Subject: Upright machine for façade panels

Hello,

We equip façade workshops that cut, drill and V-groove aluminium composite, laminate and fibre cement sheets. They have little floor, so we want a vertical CNC panel machining centre, run by one person from a console on wheels. We expect to sell 25 a year.

Sheets arrive 6,000 x 2,000 mm, up to 30 mm thick and 350 kg; the lightest full sheet weighs 65 kg. Folding grooves must keep their depth within 0.2 mm over the whole sheet. The loading edge should be no higher than 450 mm. If the power fails, neither the sheet nor the machining head may drop. The hall doors stand open, with draughts up to 4 m/s.

The workshops own ISO 30 holders with ER32 nuts, up to 5 kg with the tool. The machine should change between at least ten tools by itself. We need 8 kW and 24,000 rpm at the spindle, and 30 m/min along and up the sheet. One tool is an angle head with a grooving disc that must point in any direction. Its 10 mm locating pin stands 68 mm from the spindle axis.

Everything that moves must stay within a strip 9.5 m long, 2.6 m deep and 3.4 m high, not counting the console. The crane lifts 5 t. There is a 400 V, 63 A socket with 25 kW to spare, air at 6 bar, and chip extraction through a 110 mm hose from overhead. The site provides a fence and light curtain, which need a two-channel stop input.

To sell it we must build it for about 95,000 euros. How and where the parts are made is up to you.

Regards,
Purchasing

## Design

**How far the sheet leans**

I start with the power cut, because it sets the angle. With the vacuum gone, only the sheet's weight keeps it on the table. A 4 m/s draught has a pressure of about 9.6 Pa, or 115 N over 12 m². At 10 degrees from upright a 65 kg sheet presses back with 638 N x sin 10 = 111 N, which is not enough. At 20 degrees it is 218 N. At 30 degrees the top of the frame moves back so far that the machine needs just over 2.6 m of depth, which is all I have. So the table leans 20 degrees.

The table is 6,390 x 2,200 mm, with its lower edge 370 mm above the floor. With the head at its lowest, the gantry's lower end and the hanging cable chain pass less than 100 mm above the floor, so I can't bring that edge much lower.

**A table the crane can lift**

A 30 mm steel table would weigh 6.39 x 2.2 x 0.03 x 7,850 = 3.3 t before any frame. Six plates of 25.4 mm phenolic laminate weigh about 0.5 t, and they suit the cost aim. They are routed with 6.35 mm grooves at 60 mm pitch. The operator lays foam cord in the grooves round each sheet.

Twelve ports are switched as eight zones. At 0.5 bar and a friction of 0.2, a piece of 0.13 m² resists 1,280 N, which is the spindle's rated torque on a 10 mm cutter (6.4 N m / 5 mm). Two 5.5 kW pumps, the spindle and the five servos add up to 23.2 kW. Two 7.5 kW pumps would make it 27.2 kW, over the supply.

The sheet stands on a row of twelve acetal rollers so that one person can push it along. They reach 37 mm out from the table. The V-cutter stands 42 mm out of its collet nut, so with its tip 1 mm off the table the nut passes at 43 mm, clear of the rollers and of a 30 mm sheet. Two pins, pushed out by air cylinders, stop the sheet sideways and draw back before cutting.

**Frame and guides**

A cast bed needs patterns that 25 machines a year won't repay. I weld the frame from S235 box section: 101.6 mm square posts and 203.2 x 101.6 x 6.35 mm front beams. The gantry weighs an estimated 390 kg with its head. If the lower beam alone carries its 3.6 kN down the slope, it sags 3,600 x 2,230³ / (48 x 210,000 x 1.98e7) = 0.2 mm between legs. That sag lies in the plane of the sheet, not in groove depth.

Our shop has no mill for a 7.9 m face. The frame is therefore welded, stress-relieved and straightened first. Then the rail seats are shimmed to a laser plane, stitch-welded on and ground in one set-up. If the top beam alone takes the 1.3 kN with which the gantry leans back, it still bends about 0.2 mm between the braced posts. The cure is to let the finished machine skim 2.6 mm off its own table, which makes the table follow the guides as they are.

**Moving the head**

The gantry is a 152.4 x 304.8 x 6.35 mm tube, 100 mm off the table. The tool sits 336 mm to the left of its middle, so plunging twists the beam as well as bending it. Per kilonewton I get about 0.02 mm of each at the tool, because the section is closed.

One drive at the bottom would be cheaper. But 1,280 N at the top of the table acts 2.35 m from the lower rack, and the guides would have to take that as a couple of 5.2 kN on blocks 580 mm apart, which lets the gantry skew. So each end has its own rack, pinion and 750 W servo.

| Axis | Needed | Available |
|---|---|---|
| X | 1,280 N cutting + 390 N for 1 m/s² = 1,670 N, of which up to 1,460 N at one end | 1,250 N rated and 3,500 N peak at each end |
| Y | 125 kg head down the slope 1,150 N + cutting 1,280 N = 2,430 N | 2,500 N rated, 6,000 N peak, limited to 3,000 N in the servo drive |
| Z | 185 N weight, plus thrust | 2,500 N rated |
| C | spindle torque 6.4 N m + disc force 110 N x 54 mm = 12 N m | 17 N m rated |

Cutting at the top leaves the upper X drive 40 N of its rating and Y 70 N, before guide friction. That must be worked out before release, and the cutting force capped if needed. The Y ratio is tight from both sides. With a 24-tooth, module 2 pinion, 10:1 gives only 4.8 x 10 / 0.024 = 2,000 N before losses. At 20:1 and 3,000 rpm the axis reaches only 23 m/min. I take 15:1, which gives 30 m/min at just under 3,000 rpm. The pinion overhangs its gearbox, so the X and Y gearboxes are ordered with taper roller bearings on the output.

Y has an 8 N m brake, worth 8 x 15 / 0.024 = 5,000 N at the rack against 1,150 N. Z runs on a 20 x 5 ball screw and also has a brake.

**Tools, disc and dust**

Twelve acetal forks stand in a column left of the table. They open sideways, so the weight of a tool falls on a jaw and not on the open throat. For the angle head, a ring gear turns round the spindle nose and takes the 10 mm pin in a radial slot.

A brush hood closes round the cutter and leads to a 110 mm spigot. Two air cylinders move it 180 mm: down over the grooving disc, and up clear of the tool rack.

**Making it at 25 a year**

I avoid tooling everywhere. Sheet covers, most brackets and the cabinet are laser-cut and bent. The carriage and Z plates are milled from 6061-T6 plate, which keeps the head light for the Y drive. Dust duct, hood collar and board cover are sintered in PA12, since 25 a year won't repay moulds. Guides, racks, gearboxes, servos, spindle, pumps and chains are bought.

**Cables, assembly and service**

Cables run from the cabinet inside the frame through a chain behind the top beam, over the gantry, down a second chain to the head, and through a small third one to the Z slide. That last chain bends at 65 mm, so the spindle is fed by four 6.5 mm single cores rather than one thick cable.

The frame is finished and levelled first. Rails and racks follow, then pumps and cabinet from behind, the table, the gantry, and the head built up on the bench. The table is skimmed last. Spindle, C axis and hood come off as one unit on a dowelled plate with six M8 screws. The rear panels hang on shoulder screws while they are being unscrewed.

**Check against the brief**

- Sheet 6,000 x 2,000 mm: met, table 6,390 x 2,200 mm and the tool passes all its edges. Thickness 30 mm: met, rollers reach 37 mm.
- 350 kg: a 6 m sheet against a side stop reaches eleven rollers, so 3,226 N down the slope is 293 N on each if shared evenly. A stiff sheet may sit on two rollers first, so rollers and axles have to be worked out for 1,613 N each, then tested.
- Groove depth 0.2 mm: to be tested. At an assumed 200 N thrust I expect about 0.13 mm of give in bearers and posts, and the laminate between the bearers adds to that, so little of the 0.2 mm may be left. The laminate's share has to be worked out first; if the sum passes 0.2 mm, the bearers must stand closer.
- Loading edge: met, 370 mm of 450 mm allowed. Power cut: met for the sheet, by the lean (218 N against 115 N). For the head it is missed so far: the brake is strong enough, but it holds through the Y pinion's shaft, which the supplier has still to confirm.
- Ten tools: met, twelve places. ISO 30, 8 kW, 24,000 rpm, 30 m/min and the angle head: met by the chosen units, with the pin's slot at 68 mm and ±180 degrees of turn. Tools of 5 kg: to be tested in the acetal forks, which must be metal if they creep.
- Strip: met, 8.25 m long, 2.3 m deep and 3.0 m high with the head at its extremes, within 9.5, 2.6 and 3.4 m.
- Crane: met on estimate, 3.6 t, or nearer 4.0 t adding up the pieces, of 5 t allowed; to be weighed.
- Supply: 23.2 kW of motor ratings leaves only 1.8 kW for losses and controls, so the draw at full load is to be tested. At a usual 90% efficiency it comes to 23.2 / 0.9 = 25.8 kW, which is too much, so the control must slow the feed before the draw reaches 25 kW, which isn't in the model yet. It has to divide the motor power that the drives report over the field bus by 0.9, for the losses, and add 12.5 kW for pumps and controls. The heaviest cuts then take longer. Air at 6 bar: met, it gives 490 N on the hood. Extraction hose: met, 110 mm spigot. Two-channel stop: met by the safety relay. Console on wheels: met.
- 95,000 euros: not costed, so not shown; every piece has to be priced before release. Welded tube, laminate table, ground seats and the absence of moulds serve it.

Weak spots, all still open:

- At a roller the cutter must stay above the sheet's lower edge, so no cut can run out there. I have to ask the buyer whether shifting the sheet will do; if not, the rollers must draw back.
- The console's base is 918 mm wide under a 640 mm desk, which costs floor that the buyer has yet to grant. With castors 562 mm apart it would tip at about 785 N x 0.256 / 1.5 = 134 N pushed sideways at 1.5 m, and I reckon with 200 N from someone leaning on it. The castors therefore stand 840 mm apart, as they do from front to back, and with the heavier base it takes 863 N x 0.395 / 1.5 = 227 N.
- At the Y drive's 6,000 N peak the 20 mm pinion shaft would see about 300 MPa of bending. If it broke, the brake could not hold the head, so the servo drive's torque limit is set to 3,000 N at the rack, which covers the 2,430 N needed and halves the bending to 150 MPa. In a power cut on the move the brake can still load the shaft with up to 5,000 N, or 250 MPa. These figures leave out the keyway's notch and the fatigue of turning under load. Whether the shaft bears all that, the gearbox supplier must confirm.

I won't release the machine before I have that answer. If it is no, the Y drive needs a thicker shaft or a weaker brake, and the model below has neither.

design.py (build123d, millimetres) builds the pieces and their assembly, and ends with product, the parts list, where each made piece names the folder of its shop programs. Its other words: bodies: what moves as one, the first standing still; joins: how the copies of a body hold; joints: a tree, each at 0 in the pose drawn; stops: copies that meet at the end of a range; couples: gears, screws, belts and cables; cables: drawn only; order: each copy with the way it comes from, and how far; show: about six seconds of the product at work; carries: the load of its use; yearly: how many are made in a year; spec: the ratings, loads, sizes and flows of such a product; drives: what moves each axis; tools: tool points with their payload. Part 1 of 6:

FILE: design.py
"""Vertical CNC panel machining centre: a leaning vacuum table, a travelling gantry with a tool-changing head, and a wheeled console.

On the machine u runs along the table, v up its slope and w out of its face, from the table's lower left corner.
"""
import math
from functools import cache

from build123d import *
from build123d import SkipClean


# ---------------------------------------------------------------- Stock (inch sections and gauges
LIGHT, THIN, SHEET, STOUT, PLATE, QUARTER, THICK, HALF, SLAB, INCH = 1.21, 1.52, 2.28, 3.04, 4.76, 6.35, 9.53, 12.7, 19.05, 25.4
BEND_R = {LIGHT: 1.5, THIN: 2, SHEET: 2.5, STOUT: 3.5, PLATE: 5, QUARTER: 8}
EDGE_BREAK = 0.3  # on both faces of every cut edge of sheet and plate, before bending and coating; the edges are drawn square
POST, FLAT_T = 101.6, 9.525
POST_TUBE = (POST, POST, 5)  # width, height, wall
HEAVY_TUBE = (POST, POST, 7.938)  # where it is tapped M8
BEAM_TUBE = (203.2, POST, QUARTER)
BEARER_TUBE = (76.2, 44.45, 5)
GANTRY_TUBE = (152.4, 304.8, QUARTER)
STAND_TUBE = (50.8, POST, 3)

# ---------------------------------------------------------------- Table
LEAN, TABLE_Z = 20, 370
GRID_L, GRID_H, GRID_T = 2130, 1100, 25.4
TABLE_L, TABLE_H = 3 * GRID_L, 2 * GRID_H
GRID_PITCH, GROOVE_W, GROOVE_D = 60, 6.35, 6  # the 8 mm foam cord that the operator lays in round each sheet is left out
GROOVES_U = [45 + GRID_PITCH * k for k in range(35)]
GROOVES_V = [50 + GRID_PITCH * k for k in range(36)]  # one grid over a lower and an upper plate; the seams are filled with sealant
LINKS_V = GROOVES_V[1::5]  # these run on into the next plate, so that vacuum and cord cross the upright seams
SKIM = 2.6  # the machine's own head mills this off the fitted plates, which makes the table parallel to the guides
GRID_SCREWS_U, BEARERS_V = (75, 435, 855, 1275, 1695, 2055), (80, 560, 1040, 1160, 1640, 2120)
PORTS_U, PORTS_V, PORT_D = (645, 1485), (830, 630), 25  # v in the lower and in the upper plate
NIPPLE_D, NIPPLE_T, NIPPLE_L, HOSE_D = 100, 10, 45, 32
GASKET, GASKET_SEAT = (30, 58, 2), (60, 1.6)  # squeezed by a fifth

# ---------------------------------------------------------------- Frame
LEFT, RIGHT = -650, 7280
SPLICE = 2 * GRID_L  # long members are butt-welded here, since stock is 6 m long
INNER_LEFT, INNER_RIGHT, MIDDLE = LEFT + POST, RIGHT - POST, (LEFT + RIGHT) / 2
FACE_W = -GRID_T - BEARER_TUBE[1]
BACK_W, POST_W = FACE_W - POST, FACE_W - POST / 2
BOTTOM_V, TOP_V = -205, 2150  # lower edges of the two front beams
CROWN_V = TOP_V + BEAM_TUBE[0]
ENDS_U, RIBS_U = (LEFT + POST / 2, RIGHT - POST / 2), (965, 3195, 5425)
RECESS_U = -195  # right wall of the recess behind the tool rack
RECESS_POST_U, POSTS_U = RECESS_U + POST / 2, (GRID_L, SPLICE, TABLE_L + 130, *RIBS_U)
REAR_Y = 940
REAR_MID, REAR_FACE = REAR_Y + POST / 2, REAR_Y + POST
SOLE_Z, SILL_Z, TIES_Z, HEAD_Z, CORNER_Z = 95, 170, (1200, 1900), 2050, 2435  # undersides, and the rear corner's top
DECK_Z, ROOF_Z = SILL_Z + POST, HEAD_Z + POST
PAD_L, FOOT_D = 108, 20
COVER_Z, SEAM_Z, GUSSET_Z, COVER_W = 220, 1560, 2490, -138
VENT, VENT_PITCH, VENT_COUNT, VENT_AT = (36, 15), (67, 30), (5, 12), (708, 490)
SKIRT_V, SKIRT_L = (-280, -170), (RIGHT - LEFT) / 3
SERVICE_L, REAR_PANEL_L, REAR_PANEL_Z = 310, 1270, (195, 2125)
SERVICE_FLANGE, KEYHOLE, HAND_HOLD, HAND_HOLDS_AT = 40, (6.5, 13, 14), (120, 40), [(-230, 1100), (230, 1100)]  # keyhole: slot, eye, lift
TROUGH_L, TROUGH_Y, TROUGH_WALLS = (INNER_RIGHT - INNER_LEFT) / 4, (945, 1215), (275, 100)
FEED_WINDOW, FEED_AT = (350, 110), (2825, 72)
DUCT_U, DUCT_Y, DUCT = 800, 885, (POST, 50.8, 3)

# ---------------------------------------------------------------- Panel supports, side stops, tool rack
BRIDGE_PITCH, BRIDGE_L, BRIDGE_B, BRIDGE_H, BRIDGE_FOOT, BRIDGE_V = 198, 146, 58, 44, 24, -31
BRIDGES_U = [u for k in range(13) for u in (70 + BRIDGE_PITCH * k, TABLE_L - 70 - BRIDGE_PITCH * k)]
ROLLERS_U = [u for k, u in enumerate(BRIDGES_U) if k // 2 % 3 == 0]
LONG_BRIDGE_L, MIDDLE_ROLLER_X = 1250, 270
# The panel's lower edge is its datum. At a roller the control keeps the cutter above that edge; the hood's bristles sweep over rollers and gantry feet.
ROLLER_D, ROLLER_L, ROLLER_Y, ROLLER_GAP = 26, 62, 17, 0.5  # roller and screw end 37 above the table, and the collet nut passes at 43
ROLLER_BEARING, ROLLER_BEARINGS_Z, ROLLER_BORES = (12, 21, 5), (21, 53), (19, 20.92)  # 6801
AXLE_FOOT, AXLE_SHOULDER, AXLE_L = 19, 14.5, ROLLER_BEARINGS_Z[1] + ROLLER_BEARING[2] + 0.2
STOPS_U, STOP_STROKE, STOP_D, STOP_W, SLEEVE_L, SLEEVE_BORE = (-12, TABLE_L + 12), 50, 19.05, (-90, 40), 105, 19.5
TOOLS_U, TOOLS_V = -470, [17 + 196 * k for k in range(12)]
EMPTY_STATION, ANGLE_STATION = 6, 3  # counted from the bottom, from 0
FLANGE_R, FLANGE_Z, VEE_R, VEE_Z, VEE_ROOT, VEE_SLOPE = 25, (-3.2, -19.1), 22.15, -11.1, 3.75, math.tan(math.radians(30))  # ISO 7388-1 size 30
FORK_W, FORK_T, FORK_B, FORK_SEAT, FORK_THROAT, FORK_LIP, FORK_TIP = 21, 8, 60, 44.4, 43.5, 3.7, 26
GAUGE_W = FORK_W + FORK_T / 2 - VEE_Z
FORK_WASHER = (6.4, 18, 1.6)  # ISO 7093
RACK_BAR, RACK_BAR_U, RACK_BAR_V = 88.9, -600, (-30, 2230)
SETTER_U, SETTER_V, SETTER_W, SETTER_LEAD = -245, 1030, -50, -55

# ---------------------------------------------------------------- Guides, racks, gearing
HG25 = dict(rail=(23, 22), sunk=9, screw=6, block=(84, 48, 36), holes=(35, 35))  # ISO 12090 size 25
HG20 = dict(rail=(20, 17.5), sunk=8.5, screw=5, block=(77.5, 44, 30), holes=(36, 32))  # ISO 12090 size 20
RAIL_PITCH, BLOCK_GAP = 60, 5.5
MODULE, BACKLASH, PINION_TEETH, RACK = 2, 0.15, 24, 24
PITCH_R, TOOTH = MODULE * PINION_TEETH / 2, math.pi * MODULE
MESH = RACK / 2 - MODULE + PITCH_R  # from the middle of a rack to its pinion
RACK_HOLE_Y, RACK_SUNK = 3, 11
FEED_RATIO, C_RATIO, LEAD = 15, 10, 5
DRIVE_PLATE, DRIVE_SLOTS, DRIVE_HOLE = (138, 90), (116, 50), 86
GEARBOX_PILOT, GEARBOX_PCD, OUTPUT_D, SHOULDER, MOTOR_SHAFT = 60, 70, 20, 14.5, 19  # size 80 planetary gearbox
KEY_B, KEY_L, KEYWAY_R = 6, {"X": 28, "Y": 28, "C": 12}, OUTPUT_D / 2 + 2.8  # DIN 6885
SERVOS = {  # flange, pilot, bolt circle, length, gearbox length, gearbox shaft
    "X": (80, 70, 90, 115, 105, 53), "Y": (100, 95, 115, 170, 105, 53), "Z": (80, 70, 90, 145, 0, 0), "C": (80, 70, 90, 90, 75, 28.5)}
MOTOR_BOLTS = {80: (6, 20), 100: (8, 25)}  # thread and length, by flange
BRAKED, BRAKE_D, BRAKE_Z = "YZ", 66, (12, 40)
ENCODER_L, PLUG_OUT, PLUG_Y, HUB_SCREW_AT, SLIT = 38, 12, 13, (14, -14), 1.5

# ---------------------------------------------------------------- X axis and gantry
TOOL_U, TOOL_V, NOSE_W = 1220, 980, 125
BEAM_X = 336  # from the tool to the middle of the beam
BEAM_U = TOOL_U + BEAM_X
RAIL_V, RACK_V, MIRROR_V = -100, -147, 2185  # the upper guide lies at MIRROR_V - v
SEAT, SEAT_V, SEAT_JOINT = (76.2, 14.287), -123, 4815  # the seats' joints lie away from the beams' splice
# Frame and gantry are welded, stress-relieved and straightened. Only then are the seats and the gantry's feet shimmed to a laser plane and
# stitch-welded on, so that the grinding stock has to cover no more than those welds' pull. Rails and racks are clocked from the seats' datum edges.
# All faces and datum edges of a weldment are finished in one set-up: ground, since no mill here is so long
SEAT_T, Y_SEAT_T, FOOT_T, SADDLE_T, EDGE_STOCK = 13.8, 9.05, 12.25, 18.2, 0.45  # as ground
SEAT_W = FACE_W + SEAT_T
X_RAIL_L, X_TEETH = 7900, 1250
SADDLE_W = SEAT_W + HG25["block"][2]
FOOT_W = SADDLE_W + SADDLE_T
WING, BLOCK_X, DRIVE_X = 326, 290, 150
FOOT_BOLTS_AT, DOWELS_AT = [(-196, -205), (-10, -265), (60, -265), (241, -155)], [(-240, -160), (25, -265)]
DOWEL_D, DOWEL_FITS = 8, (7.97, 8.03)  # tight in the saddle, sliding in the foot
PEDESTAL_V, WEDGE_V, WEDGE_B, WEDGE_L, WEDGE_H, WEDGE_SLOPE = -142, -88, 74, 215, 72, 15
BEAM_W, BEAM_V = 100, (-245, 2420)
BEAM_SIDE_HOLES, BEAM_FRONT_HOLES = [(370 + 35 * k, 222) for k in (-1, 0, 1)], [(5 + 33 * k, -150) for k in (-1, 0, 1)]  # (v, w) and (x, v)
BEAM_FRONT, BEAM_MID, BEAM_HALF = BEAM_W + GANTRY_TUBE[1], BEAM_W + GANTRY_TUBE[1] / 2, GANTRY_TUBE[0] / 2
X_BUFFER, BUFFER_L, END_STOP_V, END_STOP_B = 45, 22, -108, 115
X_RANGE = (LEFT + X_BUFFER + WING - BEAM_U, RIGHT - X_BUFFER - WING - BEAM_U)
HOME_V, HOME_REACH, HOME_GAP, HOME_CAM_U, HOME_CAM = -69, 38, 1.5, -634, (40, FLAT_T, 44.45)
PINION_GUARD_R, PINION_GUARD_GAP = 46, 4
TRAY_W, TRAY_B, TRAY_V, GUARD_V, TRAY_WINDOW = 385, 185, (-98, 2365), -265, (820, 960)
ARM_X, ARM_B, ARM_V, ARM_Z = -35, 90, 2362, 2526

# ---------------------------------------------------------------- Y axis
Y_RAILS_W, Y_RAIL_V, Y_RAIL_L, Y_SEAT, Y_BLOCK_Y = (145, 345), -222, 2600, (38.1, FLAT_T), 120
Y_RACK_X, Y_TEETH = -50, 410
STRIKER_L, STRIKER_B, STRIKER_W = 144, 38.1, 240
Y_STOP, Y_BUFFER, Y_BUFFER_H = (50, 31.75, 38.1), (35, 45), 22.5  # the buffer stands midway between beam and carriage plate, with room to bulge
CAM_X, CAMS_V, CAM_L = 52, (45, 2315), 60
Y_ENDS = (-15, TABLE_H + 15)  # the tool passes both edges of the table before a buffer is met
Y_RANGE = (Y_ENDS[0] - TOOL_V, Y_ENDS[1] - TOOL_V)

# ---------------------------------------------------------------- Carriage and Z axis; heights count to the left from the carriage plate's back
CARRIAGE_X = BEAM_X - BEAM_HALF - Y_SEAT_T - HG25["block"][2]
CARRIAGE_W, CARRIAGE_HALF = (110, 721), 180
Z_RAIL_Y, Z_RAIL_W, Z_RAIL_L, Z_BLOCKS_W = 60, 115, 600, (260, 490)
RISER = (52, 44, 25.4)
RISER_H = SLAB + HG20["block"][2]
Z_PLATE_H, Z_PLATE_W, Z_PLATE_HALF = RISER_H + RISER[2], (220, 539), 95
SCREW_RISE, BLOCK_B, BLOCK_H = 28, 70, 50
SCREW_H = SLAB + SCREW_RISE
FLOATING_W, NUT_W, FIXED_W, COUPLING_W = (241, 261), (378, 418), (607, 647), (668, 728)  # the nut clears the fixed block with the upper buffer squeezed
BEARING, BALL_NUT_D = (15, 32, 9), 36  # 6002 and 7002, DIN 69051
CAP_GAP = 0.3  # the outer rings stand so far out of their seat, and the cap clamps them against its shoulder
CAP_W = FIXED_W[1] + CAP_GAP
FIXED_HOLES = (26, 54)  # four screws, with a dowel between each pair
Z_RANGE = (-95, 160)
HEAD_X, HEAD_Y, HEAD_W, HEAD_SLOPE, HEAD_R = (122, 795), (-280, 188), (435, 1050), 5, 45
STAYS_X, STAY_L, TAB, TAB_Z = (340, 700), 100, (32, 400), -330  # stays and the cheeks' tabs hold the cover's two legs
SHELF_W, SHELF_Y, GUSSET_Y, GUSSET_L = BEAM_FRONT + HG25["block"][2], (HEAD_Y[0] + THIN + STAY_L, 170), 150, 160
HEAD_SCREWS_X, HEAD_SCREWS_Y = (190, 759), (-140, -20, 100)
WINDOW = [(235, 93), (352, 93), (352, 57), (415, 57), (415, -120), (360, -120), (360, -80), (235, -80)]
WINDOW_T, CHEEK_HOLES = 3, [(45, -87 + 35 * k) for k in (-1, 0, 1)]
STANDOFFS_AT, STANDOFF_L = [(690, 165), (690, -155)], CARRIAGE_X - SLAB - HEAD_X[0] - SHEET

# ---------------------------------------------------------------- Spindle, C axis, hood; heights count from the spindle's gauge line
TAPER = [(15.875, 0), (8.9, 47.8)]  # ISO 30, 7:24
TOOL_L, GRIPPER_Z, SPINDLE, SPINDLE_Z, MOUNT_W, MOUNT_B = 100, 105, (140, 130), (40, 345), (315, 470), 120
SPINDLE_PLATE_W, PLATE_DOWELS_W, SPINDLE_DOWELS_W, LONG_DOWEL = (285, 470), (305, 455), (335, 430), 60
DIAMOND_D, DIAMOND_L, DIAMOND_LAND, DIAMOND_SLOPE = 7.97, 13, 2, 25  # with the round dowel it takes up 0.13 either way in the pitch of the spindle's holes
POWER_SOCKET = (37, 305, 18)  # x, height and reach, on the spindle's lower side
SHROUD_B, SHROUD_H = 120, 30
RING_TEETH, C_TEETH, GEAR_Z, RING_Z, RING_T, PIN_R = 80, 55, 6, 10, 17, 68
C_BACKLASH, C_PINION_Z, RING_HUB, FELT_T = 0.04, 11, (154, 7), 5  # teeth and socket together leave 4.5 minutes of arc
PIN_D, PIN_SOCKET = 10, (14, 10.02, 14)  # a blind radial slot: length, width, depth
C_X = -MODULE * (RING_TEETH + C_TEETH) / 2
C_BEARING, C_LIP, C_HOUSING_R, C_HOUSING_T, C_WALL, SPIGOT_D = (90, 115, 13), 108, (87, 62), 36, 3.5, 96  # 61818
C_FLOOR, C_SPACERS_AT, GREASE_AT, RETAINER = 11, [(-78, -55), (-78, 55)], (-100, 54), (88, 96, 1.2)
HOOD_W, BRUSH_L, BRUSH_B, HOOD_BRACKET_W = 88, 63, 12, 315
DISC_Z, DISC_R = -105, 58  # the angle head's grooving disc
HOOD_STROKE, HOOD_DROP = 180, DISC_R - DISC_Z - TOOL_L
HOOD_RANGE = (-HOOD_DROP, HOOD_STROKE - HOOD_DROP)  # from the disc's rim, past a cutter's tip at 0, to clear of the tool rack
COLLAR_H, COLLAR_GAP, COLLAR_WALL, COLLAR_EARS = 100, 3, 3, [(88, -55), (88, 55), (-125, 80), (-195, -50)]
HOOD = [(-268, -255), (55, -255), (115, -195), (115, 110), (75, 150), (-70, 150), (-190, 95), (-268, -50)]
CYLINDER_AT, GUIDE_AT, GUIDE_D, GUIDE_L, BUSH_D = (70, -108), (20, -108), 12.7, 310, 16
DUST_AT, DUST_D, DUST_H, MOUTH_AT, MOUTH = (-60, -168), 110, 140, (-115, -165), (200, 100)

# ---------------------------------------------------------------- Vacuum plant and cabinet
PUMPS_U, PUMP_FEET, SILL_HOLES_Y = (2100, 4300), 350, (470, 680, 860)
MANIFOLD_U, MANIFOLD_Y, STUB, VALVE_OFFSETS = (250, 6140), 800, (60.325, 3, 70), (340, 200)
VALVE_SOCKET, GAUGE_SOCKET = (32, 17), (25, 12)  # weld-on sockets
CABINET_U, CABINET_Y, CABINET, CABINET_FEET, CHASSIS_Z = 200, 620, (1000, 900, 300), 400, 25
DRIVES_X, DRIVES_Y, DIN_Y, DIN_L = [-400 + 80 * k for k in range(5)], 700, 380, 920
FAN_AT, FAN_PITCH, CONSOLE_EXIT, GROMMET_D, GRIP_HOLE, WINDOW_R = (160, 143), 105, (-80, 190), 34, 22.2, 15
ROOF_WINDOW, ROOF_WINDOW_Z, STRIP_H = (940, 60), 258, 22
FILTER_B, FILTER_D, FILTER_PITCH, FAN_DEPTH, RESISTORS_AT, SEAL_SQUEEZE = 250, 200, 210, 55, [(100, 70), (-160, 70)], 0.7
CORE_D, CORE_PITCH = 6.5, 7.5  # the spindle's four single cores
TIE_BAR_B, TIE_BAR_AT = 30, (860, 238)
BOARD, BOARD_HOLES, BOARD_PLUG_Y, SPACER_L, STANDOFF_D = (110, 80, 1.6), (100, 70), 30, 10, 4.2
BOARD_COVER, BOARD_LEADS_AT = (122, 92, 38), [(0, -BOARD_PLUG_Y), (10, BOARD_PLUG_Y)]

# ---------------------------------------------------------------- Console
CONSOLE_AT, CONSOLE_TURN, CONSOLE_LEAN = (-1830, -612), 22, 16
BASE, BASE_AT, BASE_Z, BASE_RIM, CASTORS_AT = (918, 950), (0, 25), 155, 35, (840, 840)  # wide enough that nobody tips it by leaning on it
DESK_B, DESK_H, DESK_Y, DESK_Z, SHELF_DEPTH, APRON = 640, 790, -55, 865, 315, 97
BOX_B, BOX_Y, BOX_DEPTH, BOX_SEAM, STAND_X = 620, (155, 735), 200, 60, 165
SHELF_RIB, BASE_RIB_H = (12, 30), 30
SCREEN, SCREEN_Y = (510, 370), 518
BUTTON_HOLE, BUTTON_PITCH = 22.5, 45  # IEC 60947-5-1
BUTTONS_AT = [(-50 + BUTTON_PITCH * k, 278) for k in range(6)] + [(-150 + BUTTON_PITCH * k, 200) for k in range(8)]
BUTTON_COLOURS = "White Yellow White Black Black White Blue Black White Black White Green Green Yellow".split()
STOP_BUTTON_AT, USB_AT, PENDANT_X = (-140, 280), (-265, 195), -190

# ---------------------------------------------------------------- Metric threads: pitch, clearance hole, cap head, button head, key
THREADS = {3: (0.5, 3.4, 5.5, 5.7, 2.5), 4: (0.7, 4.5, 7, 7.6, 3), 5: (0.8, 5.5, 8.5, 9.5, 4), 6: (1, 6.6, 10, 10.5, 5),
           8: (1.25, 9, 13, 14, 6), 10: (1.5, 11, 16, 17.5, 8), 12: (1.75, 13.5, 18, 21, 10)}
CLINCH = {4: (5.4, 7.9), 5: (6.4, 8.7)}  # shank and body of a hardened self-clinching nut
CLINCH_HOLES = [STANDOFF_D, *(shank for shank, _ in CLINCH.values())]
NOSE_THREAD, NOSE_CORE, ROD_THREAD, ROD_CORE, ROD_OUT = (22, 1.5), 20.5, (10, 1.25), 8.8, 50  # ISO 6432, bore 25
G34, G14, SENSOR_THREAD = (26.44, 1.814), (13.16, 1.337), (12, 1)

SIN, COS, TAN = (f(math.radians(LEAN)) for f in (math.sin, math.cos, math.tan))
X, Y, Z = Vector(1, 0, 0), Vector(0, 1, 0), Vector(0, 0, 1)
CUT = Mode.SUBTRACT


# ================================================================ Features
def frame(origin, x=X, z=Z):
    return Location(Plane(origin, x_dir=x, z_dir=z))


def corners(length, width, at=(0, 0)):
    return [(at[0] + i * length / 2, at[1] + j * width / 2) for i in (-1, 1) for j in (-1, 1)]


def spots_on(face, places):
    return [tuple((face.inverse() * place).position)[:2] for place in places]


def bolt_square(pcd):
    return corners(pcd / math.sqrt(2), pcd / math.sqrt(2))


def row(length, pitch):
    """Even steps, centred on a length."""
    count = int((length - 30) // pitch)
    return [(length - count * pitch) / 2 + pitch * k for k in range(count + 1)]


def outline(points, plane=Plane.XY):
    """A closed sketch through (x, y) or (x, y, corner radius)."""
    with BuildSketch(plane) as sketch:
        Polygon(*[p[:2] for p in points], align=None)
        for x, y, *radius in points:
            if radius:
                fillet(sketch.vertices().sort_by_distance((x, y, 0))[0], radius[0])
    return sketch.sketch


def prism(points, start, end, plane=Plane.XY, mode=Mode.ADD):
    extrude(outline(points, plane.offset(start)), end - start, dir=plane.z_dir, mode=mode)


def oblong(x0, x1, y0, y1, *radius):
    return [(x0, y0, *radius), (x1, y0, *radius), (x1, y1, *radius), (x0, y1, *radius)]


def centred(length, width, *radius):
    return oblong(-length / 2, length / 2, -width / 2, width / 2, *radius)


def octagon(length, width, corner):
    a, b = length / 2, width / 2
    return [(a, b - corner), (a - corner, b), (corner - a, b), (-a, b - corner), (-a, corner - b), (corner - a, -b), (a - corner, -b), (a, corner - b)]


def hexagon(flats):
    return [(flats / math.sqrt(3) * math.cos(k * math.pi / 3), flats / math.sqrt(3) * math.sin(k * math.pi / 3)) for k in range(6)]


def block(x0, x1, y0, y1, z0, z1, mode=Mode.ADD):
    with Locations(((x0 + x1) / 2, (y0 + y1) / 2, (z0 + z1) / 2)):
        Box(abs(x1 - x0), abs(y1 - y0), abs(z1 - z0), mode=mode)


def boss(d, start, end, spots=((0, 0),), plane=Plane.XY, mode=Mode.ADD):
    with Locations([plane.location * Pos(x, y, (start + end) / 2) for x, y in spots]):
        Cylinder(d / 2, abs(end - start), mode=mode)


def bore(d, start, end, spots=((0, 0),), plane=Plane.XY):
    boss(d, start, end, spots, plane, CUT)


def turned(profile, mode=Mode.ADD):
    revolve(outline(profile, Plane.XZ), Axis.Z, mode=mode)


def slots(size, pitch, count, at, depth):
    """A field of slots through a sheet that lies on z = 0."""
    with Locations(at), GridLocations(*pitch, *count):
        Box(*size, 4 * depth, mode=CUT)


def tube(section, length, bevels=(0, 0)):
    """Box section along x from 0; a bevel leans that end's cut about y."""
    width, height, wall = section
    with BuildSketch(Plane.YZ.offset(-height)) as ring:
        RectangleRounded(width, height, 2 * wall)
        RectangleRounded(width - 2 * wall, height - 2 * wall, wall, mode=CUT)
    extrude(ring.sketch, length + 2 * height)
    a, b = (height * math.tan(math.radians(angle)) for angle in bevels)
    prism([(-a, -height), (length - b, -height), (length + b, height), (a, height)], -width, width, Plane.XZ, Mode.INTERSECT)


def folded(path, thickness, start, end, plane, radius=None):
    """Bent sheet: path is one face of it, and the metal lies to the left of the path."""
    radius = radius or BEND_R[thickness]
    points = [Vector(*p) for p in path]
    normals = [Z.cross(b - a).normalized() for a, b in zip(points, points[1:])]
    near, far = [], []
    for p, a, b in zip(points, [normals[0], *normals], [*normals, normals[-1]]):
        q, turn = p + (a + b) * (thickness / (1 + a.dot(b))), a.cross(b).Z
        bent = abs(turn) > 1e-9
        near.append((p.X, p.Y, radius + thickness * (turn > 0))[:2 + bent])
        far.append((q.X, q.Y, radius + thickness * (turn < 0))[:2 + bent])
    prism(near + far[::-1], start, end, plane)


def gear(teeth, start, end, backlash=BACKLASH):
    """Involute spur teeth of 20 degrees, one of them on +x."""
    pitch = MODULE * teeth / 2
    base, root, tip = pitch * math.cos(math.radians(20)), pitch - 1.25 * MODULE, pitch + MODULE
    foot = max(base, root)

    def involute(r):
        angle = math.acos(min(base / r, 1))
        return math.tan(angle) - angle

    def flank(k, side, r):
        angle = 2 * math.pi * k / teeth + side * ((TOOTH / 2 - backlash) / (2 * pitch) + involute(pitch) - involute(r))
        return r * math.cos(angle), r * math.sin(angle), start

    edges = []
    for k in range(teeth):
        rising, falling = (Edge.make_three_point_arc(*(flank(k, side, r) for r in (foot, (foot + tip) / 2, tip))) for side in (-1, 1))
        gap = [flank(k, 1, foot), flank(k, 1, root), flank(k + 1, -1, root), flank(k + 1, -1, foot)]
        edges += [rising, Edge.make_line(rising @ 1, falling @ 1), falling, *(Edge.make_line(a, b) for a, b in zip(gap, gap[1:]) if a != b)]
    extrude(Face(Wire(edges)), end - start, dir=Z)


def thread(size, start, end, male=False):
    d, pitch = size if isinstance(size, tuple) else (size, THREADS[size][0])
    return {"male": male, "d": d, "pitch": pitch, "from": list(start), "to": list(end)}


class Screws:
    """Like screws at spots on one or more seats. A seat is the face of the tapped piece, and the heads bear grip above it.

    Clinched screws go into nuts that are pressed into the back of a sheet. Screws on drives, guides, gantry and head get threadlocker.
    """

    every, clinch_nuts = {}, {d: [] for d in CLINCH}

    def __init__(self, head, d, length, grip, seats, spots=((0, 0),), clinched=False):
        self.d, self.grip, self.reach = d, grip, length - grip
        self.seats = [seat * Pos(x, y) for seat in (seats if isinstance(seats, list) else [seats]) for x, y in spots]
        placed = Screws.every.setdefault((head, d, length), [])
        self.names = [f"{head} screw M{d}x{length}-{len(placed) + k + 1}" for k in range(len(self.seats))]
        placed += [seat * Pos(0, 0, grip) for seat in self.seats]
        self.nuts = []
        for seat in self.seats * clinched:
            Screws.clinch_nuts[d].append(seat * frame((0, 0, -SHEET), X, -Z))
            self.nuts.append(f"Clinch nut M{d}-{len(Screws.clinch_nuts[d])}")

    def within(self, part, place):
        """The seats that lie on a piece, in its own coordinates."""
        box, near = part.part.bounding_box(), self.grip + 1
        seats = [place.inverse() * seat for seat in self.seats]
        return [s for s in seats if all(lo - near < v < hi + near for lo, v, hi in zip(box.min, s.position, box.max))]

    def threads(self, place):
        seats = [place.inverse() * seat for seat in self.seats]
        return [thread(self.d, s.position, (s * Pos(0, 0, -self.reach - 2 * THREADS[self.d][0])).position) for s in seats]


def clearance_holes(part, place, *patterns, counterbore=0):
    for screws in patterns:
        _, hole, head, *_ = THREADS[screws.d]
        seats = screws.within(part, place)
        with Locations([seat * Pos(0, 0, screws.grip / 2) for seat in seats]):
            Cylinder(hole / 2, screws.grip + 0.2, mode=CUT)
        if counterbore:
            with Locations([seat * Pos(0, 0, screws.grip + counterbore / 2) for seat in seats]):
                Cylinder((head + 1) / 2, counterbore, mode=CUT)


def tapped_holes(part, place, *patterns, blind=False):
    for screws in patterns:
        pitch, seats = THREADS[screws.d][0], screws.within(part, place)
        depth = screws.reach + (2 * pitch if blind else 14)
        with Locations([seat * Pos(0, 0, -depth / 2) for seat in seats]):
            Cylinder(screws.d / 2, depth, mode=CUT)
        if blind:
            with Locations([seat * Pos(0, 0, -depth) for seat in seats]):
                Cylinder(round(screws.d - pitch + 0.01, 1) / 2, 5 * pitch, mode=CUT)


def clinch_holes(part, place, *patterns):
    for screws in patterns:
        with Locations(screws.within(part, place)):
            Cylinder(CLINCH[screws.d][0] / 2, 3 * SHEET, mode=CUT)


class Chain:
    """An energy chain: its bend is centred on the origin, the fixed run lies at -y, the moving run at +y, both toward -x."""

    def __init__(self, place, radius, runs, width, height, pitch, on_tray=True):
        self.place, self.radius, self.runs, self.width, self.height, self.pitch = place, radius, runs, width, height, pitch
        self.sides = (1 if on_tray else -1, 1)  # the way each end's screw heads face
        self.ends = [Screws("Button", 5, 12, 4, place * frame((25 - run, y - side * height / 2, 0), X, Y * side), [(0, -width / 4), (0, width / 4)], clinched)
                     for run, y, side, clinched in zip(runs, (-radius, radius), self.sides, (on_tray, False))]


class Drive:
    """A servo on a planetary gearbox whose face lies on z = 0 of place; turn is the angle at which its output stands."""

    def __init__(self, size, place, turn, grip):
        flange, _, pcd, _, length, shaft = SERVOS[size]
        self.place, self.output, self.motor = place, place * Rot(0, 0, turn), place * Pos(0, 0, length)
        self.key, self.end = self.output * Pos(OUTPUT_D / 2 - 0.5, 0, -SHOULDER - 1.5 - KEY_L[size] / 2), self.output * frame((0, 0, -shaft), X, -Z)
        self.face_screws = Screws("Cap", 6, round(grip + 10), grip, place * Rot(180, 0, 0), bolt_square(GEARBOX_PCD))
        self.motor_screws = Screws("Cap", *MOTOR_BOLTS[flange], 10, self.motor, bolt_square(pcd))
        self.hub_screw = Screws("Cap", 5, 16, 5, self.motor * frame((HUB_SCREW_AT[0], -SLIT / 2, HUB_SCREW_AT[1]), X, Y))


class RackDrive(Drive):
    """A drive on a slotted plate, with its pinion in mesh so far along a rack; carrier is the thickness of what the plate lies on."""

    def __init__(self, size, rack, along, carrier):
        self.plate = rack * Pos(along, -MESH, HG25["block"][2] + carrier)
        super().__init__(size, self.plate * Pos(0, 0, THICK), math.degrees(along / PITCH_R), THICK)
        self.plate_screws = Screws("Cap", 8, 25, THICK, self.plate, corners(*DRIVE_SLOTS))
        self.end_screw = Screws("Cap", 6, 16, 4, self.end)


class Lead:
    """A cable that comes forward from a terminal in the cabinet, and rises through a hole of its own size in the roof grommet."""

    holes = []

    def __init__(self, d, device, x, y, depth, rise=235, cores=((0, 0),)):
        self.d, self.terminal, self.corner = d, *((device * Pos(x, y, z)).position for z in (depth, rise))
        Lead.holes += [(d, Pos(self.corner + Vector(*core))) for core in cores]


# ================================================================ Places
def side_view(v, w):
    """y and z of a point of the table's frame."""
    return v * SIN - w * COS, TABLE_Z + v * COS + w * SIN


def slope_y(w, z):
    """y of the plane w at a height."""
    return (z - TABLE_Z) * TAN - w / COS


TABLE = Pos(0, 0, TABLE_Z) * Rot(90 - LEAN, 0, 0)
GANTRY = TABLE * Pos(BEAM_U, 0, 0)
HEAD = TABLE * Pos(TOOL_U, TOOL_V, 0)
CARRIAGE = HEAD * frame((CARRIAGE_X, 0, 0), Z, -X)
NOSE = HEAD * Pos(0, 0, NOSE_W)
CONSOLE = Pos(*CONSOLE_AT) * Rot(0, 0, CONSOLE_TURN)


def underside(place):
    """The same face seen from behind: x stays and y turns round."""
    return place * Rot(180, 0, 0)


def up_slope(u, v, w):
    return TABLE * frame((u, v, w), Y)


def both_guides(u, v, w, thickness):
    """A flat piece at the lower guide, and the same turned over at the upper one."""
    return [TABLE * Pos(u, v, w), TABLE * frame((u, MIRROR_V - v, w + thickness), X, -Z)]


# ---- Frame
SOLE_V = (SOLE_Z - TABLE_Z - POST_W * SIN) / COS
POST_V = BOTTOM_V + BEAM_TUBE[0]
SPANS = (SPLICE - INNER_LEFT, INNER_RIGHT - SPLICE)
BOTTOM_BEAMS, TOP_BEAMS = ([TABLE * Pos(u, v + BEAM_TUBE[0] / 2, POST_W) for u in (INNER_LEFT, SPLICE)] for v in (BOTTOM_V, TOP_V))
REAR_BEAMS = [[Pos(u, REAR_MID, z + POST / 2) for z in (SILL_Z, HEAD_Z)] for u in (INNER_LEFT, SPLICE)]
END_POSTS = [up_slope(u, SOLE_V, POST_W) for u in ENDS_U]
RECESS_POST, *SLOPING_POSTS = (up_slope(u, POST_V, POST_W) for u in (RECESS_POST_U, *POSTS_U))
FRONT_LEGS = [up_slope(u, SOLE_V, POST_W) for u in RIBS_U]
CORNER_POSTS = [frame((u, REAR_MID, SOLE_Z), Z, way) for u, way in zip(ENDS_U, (-X, X))]
REAR_POSTS, REAR_LEGS = ([frame((u, REAR_MID, z), Z, X) for u in RIBS_U] for z in (DECK_Z, SOLE_Z))


def across(u, z):
    return frame((u, slope_y(BACK_W, z + POST / 2), z + POST / 2), Y)


CROSS_SILLS = [across(u, SILL_Z) for u in (*ENDS_U, *RIBS_U)]
MOUNTING_SILLS = [across(u + side * feet, SILL_Z) for u, feet in ((CABINET_U, CABINET_FEET), *((u, PUMP_FEET) for u in PUMPS_U)) for side in (-1, 1)]
LOWER_TIES, UPPER_TIES = ([across(u, z) for u in RIBS_U] for z in TIES_Z)
FEET = [Pos(u, y, 0) for u in (*ENDS_U, *RIBS_U) for y in (slope_y(POST_W, SOLE_Z), REAR_MID)]
GUSSETS, END_COVERS = ([frame((u, 0, 0), Y, X) for u in (LEFT - t, RIGHT)] for t in (PLATE, THIN))
BEARER_U = (RECESS_U + BEARER_TUBE[0], SPLICE, RIGHT - BEARER_TUBE[0])
BEARER_W = FACE_W + BEARER_TUBE[1] / 2
BEARERS = [[TABLE * Pos(u, v, BEARER_W) for v in BEARERS_V] for u in BEARER_U[:2]]
END_BEARERS_U = (RECESS_U + BEARER_TUBE[0] / 2, RIGHT - BEARER_TUBE[0] / 2)
END_BEARERS = [up_slope(u, 0, BEARER_W) for u in END_BEARERS_U]
SEATS = [[TABLE * Pos(u, SEAT_V, FACE_W), TABLE * frame((2 * MIDDLE - u, MIRROR_V - SEAT_V, FACE_W), -X)] for u in (LEFT, SEAT_JOINT)]
TROUGHS = [Pos(INNER_LEFT + TROUGH_L * k, TROUGH_Y[0], ROOF_Z) for k in (1, 0, 2, 3)]
DUCT_Z = TIES_Z[1] + POST
MANIFOLD_Z = TIES_Z[0] + 1.5 * POST
MANIFOLD = Pos(MANIFOLD_U[0], MANIFOLD_Y, MANIFOLD_Z)
TUBE_CAPS = [*(TABLE * frame((u, CROWN_V, POST_W), X, Y) for u in ENDS_U), *(Pos(u, REAR_MID, CORNER_Z) for u in ENDS_U),
             *(frame((u, MANIFOLD_Y, MANIFOLD_Z), Y, way) for u, way in zip(MANIFOLD_U, (-X, X)))]
STUBS_U = [u + 300 for u in PUMPS_U]
STUBS = [frame((u, MANIFOLD_Y, MANIFOLD_Z - POST / 2), -Z, X) for u in STUBS_U]

# ---- Table and vacuum
GRIDS = [[TABLE * Pos(GRID_L * k, v, -GRID_T) for k in range(3)] for v in (0, GRID_H)]
PORTS = [grid * Pos(u, v) for grids, v in zip(GRIDS, PORTS_V) for grid in grids for u in PORTS_U]
VALVES_U = [GRID_L * k + u + side * offset for offset in VALVE_OFFSETS for k in range(3) for u, side in zip(PORTS_U, (-1, 1))]
GAUGE_SEAT, *VALVE_SEATS = (Pos(u, MANIFOLD_Y, MANIFOLD_Z + POST / 2) for u in (750, *VALVES_U))
GAUGE_PORT, VALVES = GAUGE_SEAT * Pos(0, 0, GAUGE_SOCKET[1]), [seat * Pos(0, 0, VALVE_SOCKET[1]) for seat in VALVE_SEATS]
PUMP_Y, PUMP_TRACK = (SILL_HOLES_Y[0] + SILL_HOLES_Y[2]) / 2, SILL_HOLES_Y[2] - SILL_HOLES_Y[0]
PUMPS = [Pos(u, PUMP_Y, DECK_Z) for u in PUMPS_U]
GRID_SCREWS = Screws("Cap", 5, 20, 14, GRIDS[0], [(u, v) for u in GRID_SCREWS_U for v in BEARERS_V])  # all heads in the table are bedded in sealant
PORT_SCREWS = Screws("Cap", 5, 25, 16, PORTS, corners(GRID_PITCH, GRID_PITCH))
PUMP_SCREWS = Screws("Cap", 8, 16, 6, PUMPS, corners(2 * PUMP_FEET, PUMP_TRACK))

# ---- Covers
LEFT_PANEL, RIGHT_PANEL = TABLE * Pos(RECESS_U, 0, -GRID_T), TABLE * Pos(TABLE_L, 0, -GRID_T)
RECESS_PANEL = TABLE * Pos(ENDS_U[0], 0, BACK_W - THIN)
SKIRTS = [TABLE * Pos(LEFT + SKIRT_L * (k + 0.5), SKIRT_V[1], FACE_W) for k in range(3)]
REAR_PANELS = [frame((LEFT + SERVICE_L + REAR_PANEL_L * (k + 0.5), REAR_FACE, 0), -X, Y) for k in range(6)]
SERVICE = frame((LEFT + SERVICE_L / 2, REAR_FACE, 0), -X, Y)
SERVICE_UNITS = VACUUM_SWITCH, MAIN_SWITCH, INLET, AIR_UNIT, STOP_VALVES = [SERVICE * Pos(-55, z, SHEET) for z in (1700, 1500, 1300, 900, 600)]
BEAMS_Z = (SILL_Z + POST / 2, HEAD_Z + POST / 2)
FACE_SCREWS = Screws("Button", 5, 8, THIN, TABLE * Pos(0, 0, -GRID_T),
                     [(u, v) for u in (*END_BEARERS_U, -55, TABLE_L + 55) for v in (BEARERS_V[0], BEARERS_V[2], BEARERS_V[5])])
RECESS_SCREWS = Screws("Button", 5, 8, THIN, [TABLE * frame((u, v, BACK_W), X, -Z) for u in (ENDS_U[0] + 25, RECESS_POST_U - 25) for v in (250, 1000, 1750)])
SKIRT_SCREWS = Screws("Button", 6, 10, THIN, SKIRTS, [(x, -15) for x in (-1150, 0, 1150)])
REAR_SCREWS = Screws("Button", 5, 8, LIGHT, REAR_PANELS, [(x, z) for x in (-480, 480) for z in BEAMS_Z])
HANGERS = Screws("Shoulder", 5, 19, 10, REAR_PANELS, [(x, BEAMS_Z[1]) for x in (-400, 400)])  # they stay in the beam, and an unscrewed panel hangs on them
HAND_HOLDS = [panel * Pos(*at) for panel in REAR_PANELS for at in HAND_HOLDS_AT]
SERVICE_SCREWS = Screws("Button", 5, 8, SHEET, SERVICE, [(x, z) for x in (-120, 20) for z in BEAMS_Z])
SERVICE_POST_SCREWS = Screws("Button", 5, 8, SHEET, SERVICE, [(SERVICE_L / 2 - POST / 2, z) for z in (450, 850, 1200, 1400, 1800)])
UNIT_EARS = [(-52, 0), (52, 0)]
SERVICE_UNIT_SCREWS = Screws("Button", 5, 10, 4, SERVICE_UNITS, UNIT_EARS, clinched=True)
END_COVER_SCREWS = Screws("Button", 5, 10, THIN, [frame((u, y, z), Y, way) for u, way in ((LEFT, -X), (RIGHT, X))
                                                  for z in (330, 890, 1530) for y in (slope_y(COVER_W - 13, z), REAR_MID)])

# ---- Supports, side stops, tool rack
BRIDGES, ROLLER_BRIDGES = ([TABLE * Pos(u, BRIDGE_V, FACE_W) for u in BRIDGES_U if (u in ROLLERS_U) == rolls] for rolls in (False, True))
LONG_BRIDGE = TABLE * Pos(TABLE_L / 2, BRIDGE_V, FACE_W)
SUPPORT_ROLLERS = [bridge * Pos(0, ROLLER_Y, BRIDGE_H) for bridge in ROLLER_BRIDGES]
MIDDLE_ROLLERS = [LONG_BRIDGE * Pos(side * MIDDLE_ROLLER_X, ROLLER_Y, BRIDGE_H) for side in (-1, 1)]  # they stand out as far as the others
ROLLERS = SUPPORT_ROLLERS + MIDDLE_ROLLERS
BRIDGE_SCREWS = Screws("Cap", 6, 12, PLATE, [bridge * Pos(side * (length / 2 + 15), 0) for side in (-1, 1)
                                             for bridges, length in ((BRIDGES + ROLLER_BRIDGES, BRIDGE_L), ([LONG_BRIDGE], LONG_BRIDGE_L)) for bridge in bridges])
PROP_SCREWS = Screws("Button", 6, 50, BRIDGE_H, LONG_BRIDGE, [(-30, 0), (30, 0)])
ROLLER_SCREWS = Screws("Cap", 8, 16, PLATE, [underside(roller) for roller in ROLLERS])
AXLE_SCREWS = Screws("Button", 8, 10, 0, [roller * Pos(0, 0, AXLE_L) for roller in ROLLERS])
STOPS = [TABLE * Pos(u, BEARERS_V[0], 0) for u in STOPS_U]
STOP_CYLINDERS = [stop * Pos(0, 0, FACE_W - SLEEVE_L) for stop in STOPS]
TOOL_BAR = up_slope(RACK_BAR_U, RACK_BAR_V[0], FACE_W)
FORKS = [TABLE * Pos(TOOLS_U, v, FORK_W) for v in TOOLS_V]
STATIONS = [TABLE * Pos(TOOLS_U, v, GAUGE_W) for v in TOOLS_V]
HOLDERS = [NOSE, *(station for k, station in enumerate(STATIONS) if k not in (EMPTY_STATION, ANGLE_STATION))]
TOOL_BAR_SCREWS = Screws("Cap", 8, 20, FLAT_T, TOOL_BAR, [((TOOLS_V[k] + TOOLS_V[k + 1]) / 2 - RACK_BAR_V[0], y) for k in (1, 5, 9) for y in (-25, 25)])
FORK_SCREWS = Screws("Button", 6, 16, FORK_T + FORK_WASHER[2], FORKS, [(-55, -17), (-55, 17)])
SETTER = TABLE * Pos(SETTER_U, SETTER_V, SETTER_W)
SETTER_SCREWS = Screws("Button", 5, 10, 4, SETTER, [(0, -48), (0, 48)])

# ---- X axis
X_RAILS = [TABLE * Pos(MIDDLE - X_RAIL_L / 2, v, SEAT_W) for v in (RAIL_V, MIRROR_V - RAIL_V)]
X_RACK_L = X_TEETH * TOOTH
X_RACKS = [TABLE * frame((MIDDLE - way * X_RACK_L / 2, v, SEAT_W), X * way) for v, way in ((RACK_V, 1), (MIRROR_V - RACK_V, -1))]
X_BLOCKS = [GANTRY * Pos(x, v, SEAT_W) for x in (BLOCK_X, -BLOCK_X) for v in (RAIL_V, MIRROR_V - RAIL_V)]
SADDLES, GANTRY_FEET = both_guides(BEAM_U, 0, SADDLE_W, SADDLE_T), both_guides(BEAM_U, 0, FOOT_W, FOOT_T)
X_DRIVES = [RackDrive("X", rack, X_RACK_L / 2 + way * (BEAM_U + DRIVE_X - MIDDLE), SADDLE_T) for rack, way in zip(X_RACKS, (1, -1))]
END_STOPS = [TABLE * frame((u, v, 0), Z, way) for u, way in ((LEFT, -X), (RIGHT, X)) for v in (END_STOP_V, MIRROR_V - END_STOP_V)]
BUFFER_AT = (SADDLE_W + SADDLE_T / 2, 0)
X_BUFFERS = [stop * frame((*BUFFER_AT, 0), X, -Z) for stop in END_STOPS]


def on_both_saddles(spots):
    return [(x, y) for x, v in spots for y in (v, MIRROR_V - v)]


def rail_screws(guide, length, rails, screw_length):
    return Screws("Cap", guide["screw"], screw_length, guide["rail"][1] - guide["sunk"], rails, [(x, 0) for x in row(length, RAIL_PITCH)])


def block_screws(guide, blocks, length, grip):
    return Screws("Cap", guide["screw"], length, grip, [b * Pos(0, 0, guide["block"][2]) for b in blocks], corners(*guide["holes"]))


X_RAIL_SCREWS = rail_screws(HG25, X_RAIL_L, X_RAILS, 25)
X_RACK_SCREWS = Screws("Cap", 6, 25, RACK - RACK_SUNK, X_RACKS, [(x, RACK_HOLE_Y) for x in row(X_RACK_L, 240)])
X_BLOCK_SCREWS = block_screws(HG25, X_BLOCKS, 25, SADDLE_T)
END_STOP_SCREWS = Screws("Cap", 8, 30, SLAB, END_STOPS, corners(55, 70, (POST_W, 0)))
FOOT_BOLTS = Screws("Cap", 12, 30, FOOT_T, GANTRY * Pos(0, 0, FOOT_W), on_both_saddles(FOOT_BOLTS_AT))
DOWELS = [GANTRY * Pos(x, v, SADDLE_W + 0.2) for x, v in on_both_saddles(DOWELS_AT)]
HOME_SWITCHES = [GANTRY * Pos(x, v, FOOT_W) for x, v in on_both_saddles([(22 - WING, HOME_V)])]
HOME_CAMS = [TABLE * Pos(u, v, FACE_W) for u, v in on_both_saddles([(HOME_CAM_U, HOME_V)])]
PINION_GUARDS = [drive.plate * Pos(0, 0, -SADDLE_T) for drive in X_DRIVES]
HOME_SCREWS = Screws("Cap", 4, 20, 12, HOME_SWITCHES, [(-10, 0), (10, 0)])

# ---- Gantry
BEAM = up_slope(BEAM_U, BEAM_V[0], BEAM_MID)
BEAM_CAPS = [GANTRY * frame((0, BEAM_V[0], BEAM_MID), X, -Y), GANTRY * frame((0, BEAM_V[1], BEAM_MID), X, (0, COS, SIN))]
PEDESTALS = [GANTRY * frame((x, v, FOOT_W + FOOT_T), Z, X) for x, v in on_both_saddles([(0, PEDESTAL_V)])]
WEDGES = [GANTRY * frame((x, v, FOOT_W + FOOT_T + WEDGE_H), X * x) * Rot(0, WEDGE_SLOPE, 0) for x, v in on_both_saddles([(-POST / 2, WEDGE_V), (POST / 2, WEDGE_V)])]
CAMS = [up_slope(BEAM_U + CAM_X, v - CAM_L / 2, BEAM_FRONT) for v in CAMS_V]


def on_beam_side(v, w, way=Y):
    return GANTRY * frame((-BEAM_HALF, v, w), way, -X)


Y_SEATS = [on_beam_side(Y_RAIL_V, w) for w in Y_RAILS_W]
Y_RAILS = [seat * Pos(0, 0, Y_SEAT_T) for seat in Y_SEATS]
Y_BLOCKS = [rail * Pos(TOOL_V + y - Y_RAIL_V, 0) for y in (-Y_BLOCK_Y, Y_BLOCK_Y) for rail in Y_RAILS]

Y_RACK = up_slope(BEAM_U + Y_RACK_X, Y_RAIL_V, BEAM_FRONT)
Y_STOPS = [on_beam_side(Y_ENDS[0] - STRIKER_L / 2 - Y_BUFFER[1], STRIKER_W, -Y), on_beam_side(Y_ENDS[1] + STRIKER_L / 2 + Y_BUFFER[1], STRIKER_W)]
Y_BUFFERS = [stop * frame((0, 0, Y_BUFFER_H), Z, -X) for stop in Y_STOPS]
Y_DRIVE = RackDrive("Y", Y_RACK, TOOL_V - Y_RAIL_V, SLAB)
TRAY = GANTRY * Pos(BEAM_HALF, 0, TRAY_W)
ARM = GANTRY * Pos(ARM_X, ARM_V, SADDLE_W)
LUBRICATOR = GANTRY * Pos(-135, 2375, FOOT_W + FOOT_T) * Rot(0, 0, 90)
Y_RAIL_SCREWS = rail_screws(HG25, Y_RAIL_L, Y_RAILS, 20)
Y_RACK_SCREWS = Screws("Cap", 6, 20, RACK - RACK_SUNK, Y_RACK, [(x, RACK_HOLE_Y) for x in row(Y_TEETH * TOOTH, 180)])
Y_STOP_SCREWS = Screws("Cap", 6, 45, Y_STOP[2], Y_STOPS, corners(18, 16, (31, 0)))
TRAY_SCREWS = Screws("Button", 6, 10, SHEET, GANTRY * frame((BEAM_HALF, 0, TRAY_W - 45), Y, X), [(v, 0) for v in (-50, 550, 1150, 1750, 2300)])
GUARD_SCREWS = Screws("Button", 6, 10, SHEET, GANTRY * frame((BEAM_HALF, 0, TRAY_W - 45), Y, X), [(-220, 0), (-130, 0)])
ARM_SCREWS = Screws("Cap", 8, 20, QUARTER, ARM * Rot(0, 180, 0), [(-25, 42), (25, 42)])
LUBRICATOR_SCREWS = Screws("Button", 5, 10, 4, LUBRICATOR, UNIT_EARS)

# ---- Carriage and Z slide
SHELF = HEAD * Pos(0, 0, SHELF_W)
SHELF_TOP = SHELF * Pos(0, 0, SLAB)
SHELF_GUSSET = HEAD * frame((CARRIAGE_X, GUSSET_Y + SLAB / 2, SHELF_W + SLAB), X, -Y)
STRIKER = CARRIAGE * frame((STRIKER_W, -STRIKER_L / 2, 0), Y, -Z)
Z_RAILS = [CARRIAGE * Pos(Z_RAIL_W, y, SLAB) for y in (-Z_RAIL_Y, Z_RAIL_Y)]
Z_BLOCKS = [rail * Pos(w - Z_RAIL_W, 0) for w in Z_BLOCKS_W for rail in Z_RAILS]
RISERS = [b * Pos(0, 0, HG20["block"][2]) for b in Z_BLOCKS]
Z_PLATE = CARRIAGE * Pos(0, 0, Z_PLATE_H)
Z_FACE = Z_PLATE * Pos(0, 0, SLAB)
MOUNT_T = CARRIAGE_X - Z_PLATE_H - 2 * SLAB - SPINDLE[0] / 2
MOUNT = Z_FACE * Pos(sum(MOUNT_W) / 2, 0, SLAB)
PLATE_DOWELS, SPINDLE_DOWELS = ([face * Pos(w, 0, 3) for w in row_w] for face, row_w in ((Z_PLATE, PLATE_DOWELS_W), (Z_FACE, SPINDLE_DOWELS_W)))
FIXED_DOWELS = [CARRIAGE * Pos(sum(FIXED_W) / 2, side * FIXED_HOLES[1] / 2, 1) for side in (-1, 1)]
Z_OILER = Z_FACE * Pos(Z_BLOCKS_W[0], 0) * Rot(0, 0, -90)


def on_screw(w):
    """On the ball screw's axis; +x points to the carriage plate."""
    return HEAD * Pos(CARRIAGE_X - SCREW_H, 0, w)


FLOATING_BLOCK, NUT_HOUSING, FIXED_BLOCK, MOTOR_BRACKET = (on_screw(w) for w in (FLOATING_W[0], NUT_W[0], FIXED_W[0], CARRIAGE_W[1]))
FLOATING_BEARING_W, SCREW_END_W = FLOATING_W[0] + 6, CAP_W - 2 * BEARING[2]
THRUST_BEARINGS = [on_screw(SCREW_END_W + k * BEARING[2]) for k in (0, 1)]
Z_MOTOR = on_screw(CARRIAGE_W[1] + SLAB)
LOWER_BUFFER_AT, UPPER_BUFFER_AT = (-8, 25), (SCREW_H - Z_PLATE_H - SLAB / 2, 54)
BUFFERS = [on_screw(FLOATING_W[1]) * Pos(*LOWER_BUFFER_AT), underside(MOTOR_BRACKET * Pos(*UPPER_BUFFER_AT))]
Y_SENSOR_AT, Z_SENSOR_AT = (BEAM_X + CAM_X, 80), (672, -78)  # the Y cams and a Z block pass 2 mm from their faces
SENSORS = [HEAD * Pos(*Y_SENSOR_AT, BEAM_FRONT + SLAB + 2), underside(CARRIAGE * Pos(*Z_SENSOR_AT, SLAB + BLOCK_GAP - 2))]
SENSOR_NUTS = [SHELF_TOP * Pos(*Y_SENSOR_AT), underside(CARRIAGE * Pos(*Z_SENSOR_AT))]
HEAD_VALVES, HEAD_IO, OILER = SHELF_TOP * Pos(680, -80), SHELF_TOP * Pos(520, 125), CARRIAGE * Pos(STRIKER_W, -160, SLAB)
Y_BLOCK_SCREWS = block_screws(HG25, Y_BLOCKS, 25, SLAB)
Z_RAIL_SCREWS = rail_screws(HG20, Z_RAIL_L, Z_RAILS, 20)
Z_BLOCK_SCREWS = block_screws(HG20, Z_BLOCKS, 45, 39)
STRIKER_SCREWS = Screws("Cap", 8, 40, INCH, STRIKER, [(20, 0), (STRIKER_L - 20, 0)])
SHELF_SCREWS = Screws("Cap", 8, 35, SLAB, CARRIAGE, [(SHELF_W + SLAB / 2, y) for y in (-150, -110, 110, 150)])
GUSSET_SCREWS = Screws("Cap", 8, 35, SLAB, CARRIAGE, [(SHELF_W + SLAB + w, GUSSET_Y) for w in (50, 120)])
GUSSET_FOOT_SCREWS = Screws("Cap", 8, 25, 10, underside(SHELF_TOP), [(CARRIAGE_X + x, -GUSSET_Y) for x in (50, 120)])
FLOATING_SCREWS = Screws("Cap", 6, 20, SLAB - 10, underside(CARRIAGE * Pos(sum(FLOATING_W) / 2, 0, SLAB)), [(0, -27), (0, 27)])  # sunk under the Y striker
FIXED_SCREWS = Screws("Cap", 6, 30, SLAB, underside(CARRIAGE * Pos(sum(FIXED_W) / 2, 0, SLAB)), corners(*FIXED_HOLES))
HOUSING_SCREWS = Screws("Cap", 6, 25, 12.5, Z_PLATE, corners(22, 58, (sum(NUT_W) / 2, 0)))
NUT_SCREWS = Screws("Cap", 6, 20, 10, on_screw(NUT_W[1]), corners(47 / 2, 47 * math.cos(math.radians(30))))  # DIN 69051 flange, bolt circle 47
CAP_SCREWS = Screws("Cap", 4, 12, PLATE, on_screw(CAP_W), corners(30, 32))
BRACKET_SCREWS = Screws("Cap", 8, 35, SLAB, MOTOR_BRACKET, [(SCREW_H - SLAB / 2, y) for y in (-54, 54)])
Z_MOTOR_SCREWS = Screws("Cap", 6, 20, 10, Z_MOTOR, bolt_square(SERVOS["Z"][2]))
SPINDLE_SCREWS = Screws("Cap", 8, 55, MOUNT_T + 10, underside(MOUNT * Pos(0, 0, MOUNT_T)), [(x, y) for x in (-60, 0, 60) for y in (-30, 30)])
SPINDLE_PLATE_SCREWS = Screws("Cap", 8, 35, SLAB, Z_FACE, [(w, y) for w in (300, 375, 455) for y in (-80, 80)])  # beside the spindle, reached from the left
Z_OILER_SCREWS = Screws("Button", 5, 12, 4, Z_OILER, UNIT_EARS)
Z_ARM_SCREWS = Screws("Cap", 6, 16, QUARTER, Z_FACE, [(520, -20), (520, 20)])
HEAD_UNIT_SCREWS = Screws("Button", 5, 12, 4, [HEAD_VALVES, HEAD_IO, OILER], UNIT_EARS)

# ---- C axis and hood
C_HOUSING = underside(NOSE * Pos(0, 0, SPINDLE_Z[0]))
C_DRIVE = Drive("C", NOSE * Pos(C_X, 0, SPINDLE_Z[0]) * Rot(0, 0, 90), 90, 6)
C_PINION, C_PINION_T = NOSE * Pos(C_X, 0, C_PINION_Z) * Rot(0, 0, 180), SPINDLE_Z[0] - SHOULDER - C_PINION_Z
RING_BEARING = NOSE * Pos(0, 0, RING_Z)
C_COVER, C_SPACERS = C_HOUSING * Pos(0, 0, C_HOUSING_T), [C_HOUSING * Pos(x, y, C_FLOOR) for x, y in C_SPACERS_AT]
HOOD_PLATE = HEAD * Pos(0, 0, HOOD_W)
DUST_DUCT = HOOD_PLATE * Pos(0, 0, QUARTER)
HOOD_SIDES = [HEAD * Rot(0, 0, angle) for angle in (0, 180)]
HOOD_BRACKETS = [side * Pos(0, 0, HOOD_BRACKET_W) for side in HOOD_SIDES]
HOOD_CYLINDERS = [underside(bracket * Pos(*CYLINDER_AT, SLAB)) for bracket in HOOD_BRACKETS]
GUIDE_RODS = [side * frame((*GUIDE_AT, HOOD_W + QUARTER), Z, X) for side in HOOD_SIDES]
ROD_NUTS = [side * Pos(*CYLINDER_AT, w) for w in (HOOD_W + QUARTER, HOOD_W - 5) for side in HOOD_SIDES]
SPINDLE_FAN = NOSE * Pos(0, 0, SPINDLE_Z[1] + SHROUD_H)
SPINDLE_FAN_SCREWS = Screws("Cap", 4, 40, 32, SPINDLE_FAN, corners(FAN_PITCH, FAN_PITCH))
C_HOUSING_SCREWS = Screws("Cap", 6, 16, 5, C_HOUSING, corners(84, 84))
C_COVER_SCREWS = Screws("Button", 4, 8, THIN, C_COVER, C_SPACERS_AT)
C_END_SCREW = Screws("Button", 6, 16, STOUT + 0.5, C_DRIVE.end)
HOOD_BRACKET_SCREWS = Screws("Cap", 6, 70, 60, [b * frame((0, -SPINDLE[1] / 2, SLAB / 2), X, -Y) for b in HOOD_BRACKETS], [(3, 0), (40, 0)])
GUIDE_SCREWS = Screws("Cap", 6, 16, QUARTER, [rod * frame((0, 0, 0), Y, -X) for rod in GUIDE_RODS])
